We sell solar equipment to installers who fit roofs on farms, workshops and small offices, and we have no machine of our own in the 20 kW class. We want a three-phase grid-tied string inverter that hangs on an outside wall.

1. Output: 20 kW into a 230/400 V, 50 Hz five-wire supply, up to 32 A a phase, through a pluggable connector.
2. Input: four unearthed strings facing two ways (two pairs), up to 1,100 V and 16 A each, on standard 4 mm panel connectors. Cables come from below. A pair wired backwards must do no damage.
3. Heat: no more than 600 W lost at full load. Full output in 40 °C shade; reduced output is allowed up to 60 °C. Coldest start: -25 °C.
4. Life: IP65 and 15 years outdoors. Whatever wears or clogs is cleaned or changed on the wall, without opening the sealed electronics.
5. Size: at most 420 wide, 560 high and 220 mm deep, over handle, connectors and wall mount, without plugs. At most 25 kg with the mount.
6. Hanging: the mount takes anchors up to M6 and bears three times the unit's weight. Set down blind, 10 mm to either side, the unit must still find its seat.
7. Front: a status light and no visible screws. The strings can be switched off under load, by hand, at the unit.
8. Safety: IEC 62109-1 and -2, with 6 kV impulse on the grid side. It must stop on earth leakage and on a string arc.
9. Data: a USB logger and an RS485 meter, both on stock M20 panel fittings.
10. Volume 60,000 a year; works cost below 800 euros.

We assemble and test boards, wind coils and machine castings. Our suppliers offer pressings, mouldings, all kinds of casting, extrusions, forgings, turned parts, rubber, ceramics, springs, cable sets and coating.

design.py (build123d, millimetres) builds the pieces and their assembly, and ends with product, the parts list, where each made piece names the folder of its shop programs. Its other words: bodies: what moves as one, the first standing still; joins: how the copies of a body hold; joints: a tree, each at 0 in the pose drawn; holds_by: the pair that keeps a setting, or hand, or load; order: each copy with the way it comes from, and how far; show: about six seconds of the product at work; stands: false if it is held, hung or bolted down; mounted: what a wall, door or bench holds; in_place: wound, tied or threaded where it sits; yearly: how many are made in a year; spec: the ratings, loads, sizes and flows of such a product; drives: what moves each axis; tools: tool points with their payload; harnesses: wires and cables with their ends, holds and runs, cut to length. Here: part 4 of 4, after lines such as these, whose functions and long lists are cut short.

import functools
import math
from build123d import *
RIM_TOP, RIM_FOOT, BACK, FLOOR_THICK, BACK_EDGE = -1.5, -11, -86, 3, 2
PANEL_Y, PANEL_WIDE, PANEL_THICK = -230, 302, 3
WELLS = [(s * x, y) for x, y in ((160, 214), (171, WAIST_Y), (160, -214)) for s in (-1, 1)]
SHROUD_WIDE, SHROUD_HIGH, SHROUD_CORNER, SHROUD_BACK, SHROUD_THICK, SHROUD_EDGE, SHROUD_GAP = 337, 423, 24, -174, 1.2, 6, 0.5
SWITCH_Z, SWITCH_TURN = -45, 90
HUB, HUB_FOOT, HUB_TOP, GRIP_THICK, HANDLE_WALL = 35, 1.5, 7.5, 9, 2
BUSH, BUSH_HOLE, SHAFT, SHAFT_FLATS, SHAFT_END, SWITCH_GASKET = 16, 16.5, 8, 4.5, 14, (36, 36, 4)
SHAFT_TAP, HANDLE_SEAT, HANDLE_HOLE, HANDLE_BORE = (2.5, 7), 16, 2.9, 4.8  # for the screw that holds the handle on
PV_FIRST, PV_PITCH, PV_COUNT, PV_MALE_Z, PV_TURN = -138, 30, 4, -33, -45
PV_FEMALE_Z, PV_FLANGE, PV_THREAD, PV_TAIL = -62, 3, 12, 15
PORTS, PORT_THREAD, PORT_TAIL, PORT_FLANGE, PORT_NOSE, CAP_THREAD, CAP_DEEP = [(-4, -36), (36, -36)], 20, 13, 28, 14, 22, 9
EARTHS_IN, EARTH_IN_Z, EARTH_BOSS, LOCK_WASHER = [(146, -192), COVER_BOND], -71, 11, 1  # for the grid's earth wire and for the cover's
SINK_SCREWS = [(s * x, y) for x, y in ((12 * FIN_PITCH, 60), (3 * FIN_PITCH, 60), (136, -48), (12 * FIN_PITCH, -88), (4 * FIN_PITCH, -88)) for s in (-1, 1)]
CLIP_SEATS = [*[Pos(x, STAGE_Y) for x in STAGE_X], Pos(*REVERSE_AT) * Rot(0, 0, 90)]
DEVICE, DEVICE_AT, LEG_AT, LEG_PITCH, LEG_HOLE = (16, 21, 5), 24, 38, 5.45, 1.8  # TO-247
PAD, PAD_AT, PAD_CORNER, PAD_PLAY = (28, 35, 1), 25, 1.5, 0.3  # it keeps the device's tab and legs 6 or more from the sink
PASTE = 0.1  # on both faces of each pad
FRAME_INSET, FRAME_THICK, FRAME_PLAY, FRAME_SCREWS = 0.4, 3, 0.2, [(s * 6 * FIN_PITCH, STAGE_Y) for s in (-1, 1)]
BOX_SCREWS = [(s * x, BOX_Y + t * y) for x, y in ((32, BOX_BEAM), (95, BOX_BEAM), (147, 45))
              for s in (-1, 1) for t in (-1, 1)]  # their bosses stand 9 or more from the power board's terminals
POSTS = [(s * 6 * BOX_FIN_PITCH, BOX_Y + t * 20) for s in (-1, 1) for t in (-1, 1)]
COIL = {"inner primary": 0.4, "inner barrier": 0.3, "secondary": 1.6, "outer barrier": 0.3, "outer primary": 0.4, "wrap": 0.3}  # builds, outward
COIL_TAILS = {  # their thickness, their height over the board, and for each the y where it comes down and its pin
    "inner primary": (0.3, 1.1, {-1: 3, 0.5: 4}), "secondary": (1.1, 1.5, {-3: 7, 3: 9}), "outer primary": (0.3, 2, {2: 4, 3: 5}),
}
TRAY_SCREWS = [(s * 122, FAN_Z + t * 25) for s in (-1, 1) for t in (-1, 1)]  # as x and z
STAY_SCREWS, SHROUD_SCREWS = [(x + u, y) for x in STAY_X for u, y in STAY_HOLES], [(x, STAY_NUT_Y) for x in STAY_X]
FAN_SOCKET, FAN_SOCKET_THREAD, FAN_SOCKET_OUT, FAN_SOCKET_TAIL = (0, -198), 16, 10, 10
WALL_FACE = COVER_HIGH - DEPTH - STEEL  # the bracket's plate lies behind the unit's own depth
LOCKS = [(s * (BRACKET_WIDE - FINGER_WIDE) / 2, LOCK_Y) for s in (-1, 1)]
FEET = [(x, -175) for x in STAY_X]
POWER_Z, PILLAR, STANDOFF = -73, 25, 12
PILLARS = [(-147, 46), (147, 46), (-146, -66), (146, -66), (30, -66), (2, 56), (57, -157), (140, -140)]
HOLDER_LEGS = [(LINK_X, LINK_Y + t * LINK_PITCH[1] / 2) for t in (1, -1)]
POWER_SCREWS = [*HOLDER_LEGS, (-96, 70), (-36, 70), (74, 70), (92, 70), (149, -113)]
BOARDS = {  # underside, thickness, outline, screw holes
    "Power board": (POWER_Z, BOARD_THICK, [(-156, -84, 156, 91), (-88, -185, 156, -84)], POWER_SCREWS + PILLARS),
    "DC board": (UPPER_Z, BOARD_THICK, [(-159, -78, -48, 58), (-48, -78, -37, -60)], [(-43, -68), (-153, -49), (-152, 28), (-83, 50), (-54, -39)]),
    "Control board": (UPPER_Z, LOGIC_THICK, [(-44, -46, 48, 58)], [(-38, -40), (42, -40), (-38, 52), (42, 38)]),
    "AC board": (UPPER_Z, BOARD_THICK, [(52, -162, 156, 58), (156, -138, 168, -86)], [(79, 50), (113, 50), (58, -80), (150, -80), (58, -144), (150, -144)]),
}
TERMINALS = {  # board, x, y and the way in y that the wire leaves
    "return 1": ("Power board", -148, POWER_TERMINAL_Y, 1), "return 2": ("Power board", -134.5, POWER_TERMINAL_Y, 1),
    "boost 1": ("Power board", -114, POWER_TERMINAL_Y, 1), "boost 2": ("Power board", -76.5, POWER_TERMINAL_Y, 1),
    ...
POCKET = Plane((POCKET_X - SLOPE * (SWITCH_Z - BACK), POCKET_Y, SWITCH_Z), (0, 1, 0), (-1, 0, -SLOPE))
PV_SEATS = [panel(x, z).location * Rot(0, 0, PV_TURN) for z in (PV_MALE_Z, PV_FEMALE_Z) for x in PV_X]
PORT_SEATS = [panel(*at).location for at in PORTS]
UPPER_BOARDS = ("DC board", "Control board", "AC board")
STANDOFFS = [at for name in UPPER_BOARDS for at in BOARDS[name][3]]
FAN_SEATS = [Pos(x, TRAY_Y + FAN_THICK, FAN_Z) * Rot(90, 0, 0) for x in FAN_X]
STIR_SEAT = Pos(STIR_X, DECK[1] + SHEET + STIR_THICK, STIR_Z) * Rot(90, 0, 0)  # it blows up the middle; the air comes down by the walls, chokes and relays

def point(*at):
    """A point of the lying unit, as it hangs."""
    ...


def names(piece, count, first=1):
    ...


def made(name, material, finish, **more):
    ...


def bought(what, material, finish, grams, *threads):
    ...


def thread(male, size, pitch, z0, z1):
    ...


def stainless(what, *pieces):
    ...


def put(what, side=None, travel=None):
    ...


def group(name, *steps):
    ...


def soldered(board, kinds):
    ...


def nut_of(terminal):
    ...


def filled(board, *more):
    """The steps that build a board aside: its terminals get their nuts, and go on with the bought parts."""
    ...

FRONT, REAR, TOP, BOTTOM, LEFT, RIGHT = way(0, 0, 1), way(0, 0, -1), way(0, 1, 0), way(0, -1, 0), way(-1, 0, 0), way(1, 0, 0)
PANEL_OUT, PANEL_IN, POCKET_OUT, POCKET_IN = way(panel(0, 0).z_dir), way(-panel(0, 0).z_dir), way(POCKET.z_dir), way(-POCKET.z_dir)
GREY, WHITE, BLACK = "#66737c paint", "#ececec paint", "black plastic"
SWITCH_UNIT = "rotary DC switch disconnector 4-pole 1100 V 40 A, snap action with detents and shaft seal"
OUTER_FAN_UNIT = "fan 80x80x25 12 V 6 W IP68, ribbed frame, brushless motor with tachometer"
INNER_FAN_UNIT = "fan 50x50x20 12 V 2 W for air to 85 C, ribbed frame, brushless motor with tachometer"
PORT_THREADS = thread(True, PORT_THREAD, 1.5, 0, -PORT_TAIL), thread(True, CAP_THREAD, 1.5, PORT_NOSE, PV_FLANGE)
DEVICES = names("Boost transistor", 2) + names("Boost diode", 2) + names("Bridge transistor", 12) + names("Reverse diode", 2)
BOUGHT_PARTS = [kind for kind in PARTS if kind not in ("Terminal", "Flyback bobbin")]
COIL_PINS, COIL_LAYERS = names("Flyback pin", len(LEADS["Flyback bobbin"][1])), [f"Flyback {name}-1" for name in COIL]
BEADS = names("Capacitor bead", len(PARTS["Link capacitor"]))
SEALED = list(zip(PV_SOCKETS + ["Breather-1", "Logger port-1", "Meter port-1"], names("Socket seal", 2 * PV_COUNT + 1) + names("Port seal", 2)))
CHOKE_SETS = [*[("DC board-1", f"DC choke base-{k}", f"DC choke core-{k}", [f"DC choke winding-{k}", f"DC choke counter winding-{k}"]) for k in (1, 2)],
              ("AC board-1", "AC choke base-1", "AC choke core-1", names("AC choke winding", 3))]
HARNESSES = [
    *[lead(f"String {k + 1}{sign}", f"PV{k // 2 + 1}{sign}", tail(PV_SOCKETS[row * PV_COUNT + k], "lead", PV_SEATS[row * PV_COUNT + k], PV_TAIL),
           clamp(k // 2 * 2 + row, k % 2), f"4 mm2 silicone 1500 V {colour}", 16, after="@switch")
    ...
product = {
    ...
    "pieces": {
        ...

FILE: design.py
        **made("Cover gasket", "foam", "black rubber"),  # closed-cell silicone foam
        **made("Status lens", "PC V0", "#00c4f4 plastic"),
        **made("Shroud", "aluminium 3003-H14", GREY),
        **made("Shroud stay", "aluminium 5052-H32", "aluminium"),
        **made("Hanger", "structural steel S355", GREY),
        **made("Wall bracket", "steel DC01", GREY),
        **made("Switch gasket", "rubber EPDM", "black rubber"),
        **made("Switch plate", "aluminium 5052-H32", "#2a3034 paint"),
        **made("Switch handle", "PA6-GF30 V0", "#303030 plastic"),
        **made("AC socket gasket", "rubber EPDM", "black rubber"),
        **made("Heat sink", "aluminium 6063-T6", "aluminium"),
        **made("Sink gasket", "silicone", "#2f55c0 rubber"),
        **made("Fan tray", "aluminium 5052-H32", "aluminium"),
        **made("Inductor box", "aluminium A380", "aluminium"),
        **made("Box gasket", "silicone", "#2f55c0 rubber"),
        **made("Inductor core", "powder core iron", "#2b4a8c paint"),
        **made("Inductor winding", "copper winding", "copper"),
        **made("Inductor saddle", "PBT-GF30 V0", BLACK),
        **made("Potting", "silicone", "#8d9094 rubber"),
        **made("Device frame", "PBT-GF30 V0", BLACK),
        **made("Thermal pad", "ceramic Al2O3", "white plastic"),
        **made("Device clip", "stainless spring steel 301", "stainless steel", flexible=True),
        **made("Deck", "aluminium 5052-H32", "aluminium"),
        **made("Deck liner", "PC V0", "#e8e4d8 plastic"),
        **{k: v for name in (*BOARDS, "Light board") for k, v in made(name, "FR4", "#14602f plastic").items()},
        **made("Terminal", "brass C260", "tin"),
        **made("Capacitor holder", "PBT-GF30 V0", "#d8d4c4 plastic"),
        **made("Capacitor bead", "cast polyurethane", "white plastic"),
        **made("DC choke base", "PBT-GF30 V0", BLACK),
        **made("DC choke core", "ceramic ferrite MnZn", "#2f7a3c paint"),
        **made("DC choke winding", "copper winding", "copper"),
        **made("DC choke counter winding", "copper winding", "copper"),
        **made("AC choke base", "PBT-GF30 V0", BLACK),
        **made("AC choke core", "ceramic ferrite MnZn", "#2f7a3c paint"),
        **made("AC choke winding", "copper winding", "copper"),
        **made("Flyback bobbin", "PBT-GF30 V0", BLACK),
        **made("Flyback pin", "phosphor bronze", "tin"),
        **made("Flyback core", "ceramic ferrite MnZn", "#3c3c3e plastic"),
        **{k: v for name in COIL_TAILS for k, v in made(f"Flyback {name}", "copper winding", "copper").items()},
        **{k: v for name in COIL if name not in COIL_TAILS for k, v in made(f"Flyback {name}", "insulation winding", "#d9b92c plastic").items()},
        "DC switch": bought(SWITCH_UNIT, "PA6-GF30 V0", "#b9bcbe plastic", 190, thread(True, BUSH, 1, -PANEL_THICK, HUB_TOP - 2.5)),
        "DC switch shaft": bought(SWITCH_UNIT, "stainless steel 304", "stainless steel", 12, thread(False, SHAFT_TAP[0], 0.45, SHAFT_END, SHAFT_END - SHAFT_TAP[1])),
        "Switch nut": bought("panel nut M16x1", "stainless steel 304", "stainless steel", 4, thread(False, BUSH, 1, 0, 3.5)),
        "PV socket male": bought("PV panel connector, male, 4 mm contact, 1100 V 39 A", "PA6-GF30 V0", "#3a3a3a plastic", 11, thread(True, PV_THREAD, 1.5, 0, -PV_TAIL)),
        "PV socket female": bought("PV panel connector, female, 4 mm contact, 1100 V 39 A", "PA6-GF30 V0", "#3a3a3a plastic", 8, thread(True, PV_THREAD, 1.5, 0, -PV_TAIL)),
        "Breather": bought("membrane vent M12x1.5 IP68", "PA6", BLACK, 3, thread(True, PV_THREAD, 1.5, 0, -10)),
        "Back nut": bought("gland lock nut M12x1.5", "PA6-GF30 V0", BLACK, 1, thread(False, PV_THREAD, 1.5, 0, 5)),
        "Logger port": bought("sealed panel socket USB A, M20x1.5, with leads and JST XH plug", "PA6-GF30 V0", BLACK, 15, *PORT_THREADS),
        "Meter port": bought("sealed panel socket 6-pole for RS485 and signals, M20x1.5, with leads and JST PH plug", "PA6-GF30 V0", BLACK, 14, *PORT_THREADS),
        "Port cap": bought("sealing cap M22x1.5 with its seal, IP67", "PA6", BLACK, 3, thread(False, CAP_THREAD, 1.5, -CAP_DEEP, 0)),
        "Fan socket": bought("sealed panel socket M12 8-pole for rear mounting, M16x1.5, with leads and JST XH plug", "brass C360", "nickel", 24,
                             thread(True, FAN_SOCKET_THREAD, 1.5, 0, -FLOOR_THICK - FAN_SOCKET_OUT)),
        "Fan socket nut": bought("gland lock nut M16x1.5", "brass C360", "nickel", 3, thread(False, FAN_SOCKET_THREAD, 1.5, 0, 3)),
        "Tie mount": bought("screw-on cable tie mount 16 x 8 for M3, heat stabilised", "PA6", "white plastic", 0.3),
        "Port nut": bought("gland lock nut M20x1.5", "PA6-GF30 V0", BLACK, 2, thread(False, PORT_THREAD, 1.5, 0, 6)),
        "AC socket": bought("sealed flange connector 5-pole 500 V 40 A", "PA6-GF30 V0", BLACK, 55),
        "AC socket cap": bought("push-in sealing cap for a 30 mm bore, with pull tab", "TPE", "black rubber", 3),
        "Outer fan": bought(OUTER_FAN_UNIT, "PBT-GF30 V0", BLACK, 80),
        "Outer fan rotor": bought(OUTER_FAN_UNIT, "PBT-GF30 V0", BLACK, 35),
        "Fan guard": bought("wire finger guard, 80 mm, holes 71.5", "stainless steel 304", "stainless steel", 17),
        "Inner fan": bought(INNER_FAN_UNIT, "PBT-GF30 V0", BLACK, 32),
        "Inner fan rotor": bought(INNER_FAN_UNIT, "PBT-GF30 V0", BLACK, 12),
        "Boost transistor": bought("SiC MOSFET TO-247 1200 V 20 mOhm for +15/-5 V gate drive, loss 38 W", "epoxy moulding compound", BLACK, 6),
        "Boost diode": bought("SiC Schottky diode TO-247 1200 V 40 A, loss 26 W", "epoxy moulding compound", BLACK, 6),
        "Bridge transistor": bought("IGBT with diode TO-247 1200 V 75 A, loss 17.5 W", "epoxy moulding compound", BLACK, 6),
        "Reverse diode": bought("rectifier diode TO-247 1600 V 60 A, 1 V at 32 A", "epoxy moulding compound", BLACK, 6),
        "Sink paste": bought(f"thermal paste 3 W/mK, printed {PAD[0]} x {PAD[1]} x {PASTE}", "silicone gel", "#b8b8b8 plastic", 0.25),
        "Device paste": bought(f"thermal paste 3 W/mK, printed {DEVICE[0]} x {DEVICE[1]} x {PASTE}", "silicone gel", "#b8b8b8 plastic", 0.1),
        "Link capacitor": bought("DC link film capacitor 140 uF 600 V, ripple 25 A, four leads", "PBT-GF30 V0", "#b8bcc0 plastic", 160),
        "Snubber capacitor": bought("film capacitor 0.47 uF 1100 V", "PBT-GF30 V0", "#b8bcc0 plastic", 7),
        "Input capacitor": bought("film capacitor 8 uF 1100 V", "PBT-GF30 V0", "#2f86c8 plastic", 30),
        "Filter capacitor": bought("film capacitor 4.7 uF 350 V AC", "PBT-GF30 V0", "#2f86c8 plastic", 19),
        "Current sensor": bought("closed-loop Hall current sensor 50 A for boards, 3.3 V, with reference input", "PBT-GF30 V0", "#1f4fa8 plastic", 6),
        "Arc sensor": bought("current transformer for arc detection 40 A for boards", "PBT-GF30 V0", BLACK, 10),
        "Residual current sensor": bought("residual current sensor type B with three 40 A conductors for boards, 5 V", "PBT-GF30 V0", "#1f4fa8 plastic", 55),
        "DC varistor": bought("varistor disc 20 mm 670 V DC with thermal disconnector", "ceramic ZnO varistor", "#2a62c9 plastic", 12),
        "AC varistor": bought("varistor disc 20 mm 320 V AC with thermal disconnector", "ceramic ZnO varistor", "#2a62c9 plastic", 9),
        "Gas arrester": bought("gas discharge tube 8 mm 800 V 10 kA", "ceramic Al2O3", "white plastic", 2),
        "Flyback fuse": bought("fuse 10x38 gPV 2 A 1100 V DC, breaks 10 kA, with solder leads", "ceramic steatite", "white plastic", 9),
        "Night fuse": bought("fuse 6.3x32 slow 1 A 500 V AC, breaks 10 kA, with solder leads", "ceramic steatite", "white plastic", 3),
        "Grid relay": bought("power relay for boards, 1 make contact 35 A 277 V AC, coil 12 V 1.4 W", "PBT-GF30 V0", BLACK, 23),
        "Test relay": bought("high-voltage reed relay for boards, 1 make contact 1500 V, coil 12 V", "PBT-GF30 V0", "#a8262a plastic", 6),
        "Bias converter": bought("DC converter module for boards, 12 V in, 0 to 700 V 2 mA out, set by 0 to 3.3 V", "PBT-GF30 V0", BLACK, 5),
        "Night supply": bought("mains supply module for boards, 85 to 305 V AC in, 12 V 0.85 A out", "PBT-GF30 V0", BLACK, 35),
        "Terminal screw": bought("pan head screw M4x8 with captive conical washer", "cold-heading steel C10C", "nickel", 1.8, thread(True, 4, 0.7, 0, LOCK_WASHER - 8)),
        "Sink thermistor": bought("NTC thermistor probe 10k, 4 x 11, for boards", "epoxy moulding compound", BLACK, 0.4),
        "Pillar": bought("hexagon spacer M4x25, male and female", "free-cutting steel 11SMnPb30", "zinc steel", 8,
                         thread(True, 4, 0.7, 0, -8), thread(False, 4, 0.7, PILLAR, PILLAR - 10)),
        "Standoff": {"bought": f"STANDOFF M4x{STANDOFF}"},
        "Terminal nut": {"bought": "CLINCH M4"},
        "Wall foot": {"bought": f"FOOT 20x{SHROUD_BACK - WALL_FACE}"},
        "Cover screw seal": {"bought": "ORING 7x1.5"},
        "Fan socket seal": {"bought": "ORING 16x1.5"},
        "Socket seal": {"bought": "ORING 12x1.5"},
        "Port seal": {"bought": "ORING 20x1.5"},
        **stainless("CLINCH M4", "Stay nut", "Tray nut"),
        **stainless("CLINCH M5", "Bracket nut"),
        **stainless("ISO7089 M5", "Lock screw washer"),
        **stainless("ISO4762 M2.5x8", "Handle screw"),
        **stainless("ISO4762 M4x6", "Clip screw"),
        **stainless("ISO4762 M5x8", "Lock screw"),
        **stainless("ISO4762 M5x16", "Cover screw"),
        **stainless("ISO7045 M5x8", "Outer earth screw"),
        "Outer earth lock washer": bought("toothed lock washer M5", "stainless steel 304", "stainless steel", 0.3),
        **stainless("ISO7045 M5x10", "Inner earth screw"),
        "Inner earth lock washer": bought("toothed lock washer M5", "stainless steel 304", "stainless steel", 0.3),
        "Earth tab lock washer": bought("toothed lock washer M4", "stainless steel 304", "stainless steel", 0.2),
        "Earth tab": bought("flat tab 6.3 x 0.8 with eye 4.3", "brass C260", "tin", 0.7),
        **stainless("ISO7045 M3x6", "Light board screw", "Tie mount screw"),
        **stainless("ISO7045 M4x8", "Shroud screw", "Stay screw", "Tray screw", "Earth tab screw", "Sink screw", "Frame screw", "Power board screw", "Deck screw", "Board screw"),
        **stainless("ISO7045 M4x10", "Holder screw"),
        **stainless("ISO7045 M4x12", "AC socket screw", "Box screw", "Hanger screw"),
        **stainless("ISO7045 M4x35", "Outer fan screw"),
        **stainless("ISO10511 M4", "Outer fan nut"),
        **stainless("ISO7045 M3x30", "Inner fan screw"),
        **stainless("ISO7089 M3", "Inner fan washer"),
        **stainless("ISO10511 M3", "Inner fan nut"),
    },
    "bodies": {"case": ["Housing-1"], "handle": ["Switch handle-1", "Handle screw-1", "DC switch shaft-1"],
               "left rotor": ["Outer fan rotor-1"], "right rotor": ["Outer fan rotor-2"], "inner rotor": ["Inner fan rotor-1"]},
    "joins": [
        ["Status lens-1", "Cover-1", "glue"], ["Deck liner-1", "Deck-1", "glue"], ["Potting-1", "Inductor box-1", "glue"],
        ["Sink thermistor-1", "Power board-1", "solder"],
        *[[foot, "Shroud-1", "glue"] for foot in names("Wall foot", len(FEET))],
        *[[clinched, "Wall bracket-1", "press"] for clinched in names("Bracket nut", len(LOCKS))],
        *[[clinched, "Shroud-1", "press"] for clinched in names("Tray nut", len(TRAY_SCREWS))],
        *[[f"Stay nut-{k}", f"Shroud stay-{k}", "press"] for k in (1, 2)],
        *[[bead, other, "glue"] for bead, case in zip(BEADS, soldered("Power board", ["Link capacitor"])) for other in (case, "Capacitor holder-1")],
        ["AC socket cap-1", "AC socket-1", "press"],
        *[[nut_of(terminal), terminal, "press"] for terminal in names("Terminal", len(TERMINALS))],
        *[[standoff, "Deck-1", "press"] for standoff in names("Standoff", len(STANDOFFS))],
        *[[pad, "Device frame-1", "glue"] for pad in names("Thermal pad", len(DEVICES))],  # soft dabs on its margin, outside the heat's way
        *[[f"Inductor winding-{k}", other, "glue"] for k in range(1, 6) for other in (f"Inductor core-{k}", f"Inductor saddle-{k}", "Potting-1")],
        *[[device, "Power board-1", "solder"] for device in DEVICES],
        *[[part, f"{board}-1", "solder"] for board in BOARDS for part in soldered(board, [*BOUGHT_PARTS, "Terminal"])],
        *[[other, pin, how] for pin in COIL_PINS for other, how in (("Flyback bobbin-1", "overmould"), ("Power board-1", "solder"))],
        *[[layer, under, "glue"] for layer, under in zip(COIL_LAYERS, ["Flyback bobbin-1", *COIL_LAYERS])],
        *[[f"Flyback {name}-1", f"Flyback pin-{pin}", "solder"] for name, (_, _, tails) in COIL_TAILS.items() for pin in tails.values()],
        ["Flyback core-1", "Flyback core-2", "glue"], *[[core, "Flyback bobbin-1", "glue"] for core in names("Flyback core", 2)],
        *[[winding, other, how] for board, base, core, windings in CHOKE_SETS for winding in windings for other, how in ((core, "glue"), (board, "solder"))],
        *[[base, board, "glue"] for board, base, _, _ in CHOKE_SETS],
    ],
    "joints": [
        {"name": "DC switch", "type": "hinge", "on": "case", "moves": "handle", "at": point(POCKET.origin), "axis": POCKET_OUT,
         "range": [0, SWITCH_TURN], "holds_by": ["DC switch-1", "DC switch shaft-1"]},  # 0 is on, 90 off
        *[{"name": f"{side} fan", "type": "hinge", "on": "case", "moves": f"{side} rotor", "at": point(seat.position), "axis": BOTTOM}
          for side, seat in zip(("left", "right", "inner"), (*FAN_SEATS, STIR_SEAT))],
    ],
    "drives": [
        {"joint": "left fan", "by": ["Outer fan-1", "Outer fan rotor-1"], "rated": 0.008, "peak": 0.016, "speed": 30000, "brake": False},
        {"joint": "right fan", "by": ["Outer fan-2", "Outer fan rotor-2"], "rated": 0.008, "peak": 0.016, "speed": 30000, "brake": False},
        {"joint": "inner fan", "by": ["Inner fan-1", "Inner fan rotor-1"], "rated": 0.001, "peak": 0.002, "speed": 42000, "brake": False},
    ],
    "tools": [],
    "harnesses": HARNESSES,
    "order": [
        put("Housing-1"),
        group("sink", put("Heat sink-1"), put("Sink gasket-1", FRONT, 10)),
        put("@sink", REAR, 20), put(names("Sink screw", len(SINK_SCREWS)), FRONT, 100),
        *[group(f"inductor {k}", put(f"Inductor core-{k}"), {"put": [f"Inductor winding-{k}"], "in_place": "wound"}, put(f"Inductor saddle-{k}", REAR, 20))
          for k in range(1, 6)],
        group("inductor box", put("Inductor box-1"), *[put(f"@inductor {k}", FRONT, 100) for k in range(1, 6)],
              {"put": ["Potting-1"], "in_place": "poured"}, put("Box gasket-1", FRONT, 40)),
        put("@inductor box", REAR, 40), put(names("Box screw", len(BOX_SCREWS)), REAR, 100),
        *[step for fitting, seal in SEALED for step in (group(f"sealed {fitting}", put(fitting), put(seal, PANEL_IN, 20)), put(f"@sealed {fitting}", PANEL_OUT, 30))],
        group("sealed fan socket", put("Fan socket-1"), put("Fan socket seal-1", REAR, 20)),
        put("@sealed fan socket", FRONT, 100), put("Fan socket nut-1", REAR, 20),
        {"put": names("Back nut", 2 * PV_COUNT) + names("Port nut", 2), "path": [[25 * v for v in PANEL_IN], [100 * v for v in FRONT]]},
        put(names("Port cap", len(PORTS)), PANEL_OUT, 20),
        group("AC socket", put("AC socket-1"), put("AC socket gasket-1", PANEL_IN, 20)),
        put("@AC socket", PANEL_OUT, 30), put(names("AC socket screw", 4), PANEL_OUT, 30), put("AC socket cap-1", PANEL_OUT, 20),
        put("Outer earth lock washer-1", PANEL_OUT, 20), put("Outer earth screw-1", PANEL_OUT, 20),
        group("switch", put(["DC switch-1", "DC switch shaft-1"]), put("Switch gasket-1", POCKET_OUT, 25)),
        {"put": ["@switch"], "path": [[30 * v for v in POCKET_IN], [90 * v for v in FRONT]]},
        put("Switch plate-1", POCKET_OUT, 30), put("Switch nut-1", POCKET_OUT, 30), put("Switch handle-1", POCKET_OUT, 30), put("Handle screw-1", POCKET_OUT, 30),
        group("device frame", put("Device frame-1"), *[put(names(layer, len(DEVICES)), REAR, 10) for layer in ("Thermal pad", "Sink paste")]),
        put("@device frame", FRONT, 100), put(names("Frame screw", len(FRAME_SCREWS)), FRONT, 100),
        put(names("Device paste", len(DEVICES)), FRONT, 100), put(DEVICES, FRONT, 100),
        put(names("Device clip", len(CLIP_SEATS)), FRONT, 100), put(names("Clip screw", len(CLIP_SEATS)), FRONT, 100),
        group("flyback", put(COIL_PINS), put("Flyback bobbin-1", FRONT, 10), *[{"put": [layer], "in_place": "wound"} for layer in COIL_LAYERS],
              put("Flyback core-1", LEFT, 15), put("Flyback core-2", RIGHT, 15)),
        *filled("Power board", put("@flyback", FRONT, 10), put("Capacitor holder-1", FRONT, 80),
                *[{"put": [bead], "in_place": "poured"} for bead in BEADS], put("Sink thermistor-1", REAR, 10)),
        # the board comes down over the clamped devices' legs; when it is screwed tight, a robot solders them from above
        put("@Power board", FRONT, 100), put(names("Holder screw", len(HOLDER_LEGS)), FRONT, 90),
        put(names("Power board screw", len(POWER_SCREWS) - len(HOLDER_LEGS)), FRONT, 90), put(names("Pillar", len(PILLARS)), FRONT, 90),
        group("deck", put("Deck-1"), put(names("Standoff", len(STANDOFFS)), REAR, 20), put("Deck liner-1", FRONT, 60),
              put(["Inner fan-1", "Inner fan rotor-1"], FRONT, 50), put(names("Inner fan screw", 4), BOTTOM, 35),
              put(names("Inner fan washer", 4), TOP, 12), put(names("Inner fan nut", 4), TOP, 12)),
        put("@deck", FRONT, 60), put(names("Deck screw", len(PILLARS)), FRONT, 60),
        *[step for _, base, core, windings in CHOKE_SETS for step in (
            group(f"wound {core}", put(core), {"put": windings, "in_place": "wound"}, put(base, REAR, 10)),)],
        *[step for board in UPPER_BOARDS for step in (
            *filled(board, *[put(f"@wound {core}", FRONT, 40) for on, _, core, _ in CHOKE_SETS if on == f"{board}-1"]), put(f"@{board}", FRONT, 50))],
        put(names("Board screw", len(STANDOFFS)), FRONT, 50),
        put(names("Inner earth lock washer", 2), FRONT, 80), put(names("Terminal screw", len(TERMINALS)) + names("Inner earth screw", 2), FRONT, 80),
        *[step for k in (1, 2) for step in (group(f"stay {k}", put(f"Shroud stay-{k}"), put(f"Stay nut-{k}", FRONT, 10)), put(f"@stay {k}", REAR, 100))],
        put(names("Stay screw", len(STAY_SCREWS)), REAR, 100),
        group("shroud", put("Shroud-1"), put(names("Tray nut", len(TRAY_SCREWS)), TOP, 10), put(names("Wall foot", len(FEET)), REAR, 10)),
        put("@shroud", REAR, 100), put(names("Shroud screw", len(SHROUD_SCREWS)), REAR, 20),
        put("Hanger-1", REAR, 30), put(names("Hanger screw", len(POSTS)), REAR, 20),
        group("fan tray", put("Fan tray-1"), *[put([f"Outer fan-{k}", f"Outer fan rotor-{k}"], TOP, 30) for k in (1, 2)],
              put(names("Fan guard", 2), BOTTOM, 10), put(names("Outer fan screw", 8), BOTTOM, 40), put(names("Outer fan nut", 8), TOP, 12)),
        put("@fan tray", BOTTOM, 80), put(names("Tray screw", len(TRAY_SCREWS)), BOTTOM, 60),
        put("Cover gasket-1", FRONT, 20), put(names("Cover screw seal", len(WELLS)), FRONT, 20),
        group("cover", put("Cover-1"), put("Status lens-1", REAR, 30), put("Light board-1", REAR, 30), put(names("Light board screw", 2), REAR, 30),
              put("Tie mount-1", REAR, 30), put("Tie mount screw-1", REAR, 30),
              put("Earth tab lock washer-1", REAR, 30), put("Earth tab-1", REAR, 30), put("Earth tab screw-1", REAR, 30)),
        put("@cover", FRONT, 30), put(names("Cover screw", len(WELLS)), REAR, 190),
        group("wall bracket", put("Wall bracket-1"), put(names("Bracket nut", len(LOCKS)), REAR, 20)),
        {"put": ["@wall bracket"], "path": [[180 * v for v in BOTTOM], [40 * v for v in REAR]]},
        *[{"put": names(piece, len(LOCKS)), "path": [[15 * v for v in FRONT], [30 * v for v in TOP]]} for piece in ("Lock screw washer", "Lock screw")],
    ],
    "show": [{"move": {"DC switch": SWITCH_TURN}, "seconds": 1}, {"move": {"DC switch": 0}, "seconds": 1}, {"light": True, "seconds": 1},
             {"move": {"left fan": 1800, "right fan": 1800, "inner fan": 2520}, "seconds": 3, "steady": True}],
    "stands": False,
    "mounted": ["Wall bracket-1"],
    "spec": {
        "grams": 22000,
        "volts": 400, "amps": 31.9, "watts": 20000, "hz": 50, "ka": 6, "bil_kv": 6, "watts_lost": 520, "cooling": "AF", "ip": "IP65",
        "use": "outdoor", "celsius": [-25, 60], "ambient": 45,
        "mates": [["PV socket male-1", "PV male"], ["PV socket female-1", "PV female"],
                  ["Housing-1", "gland hole M20", point(PORT_SEATS[0].position), PANEL_OUT],
                  ["Housing-1", "gland hole M12", point(PV_SEATS[-1].position), PANEL_OUT]],
        "swap": {"pull": TOP, "grip": "Shroud-1", "release": "Lock screw-1", "live": False, "tools": True},
        "loads": [{"on": "Hanger-1", "newtons": 865, "way": BOTTOM}, {"joint": "DC switch", "newton_metres": 2}],
    },
}
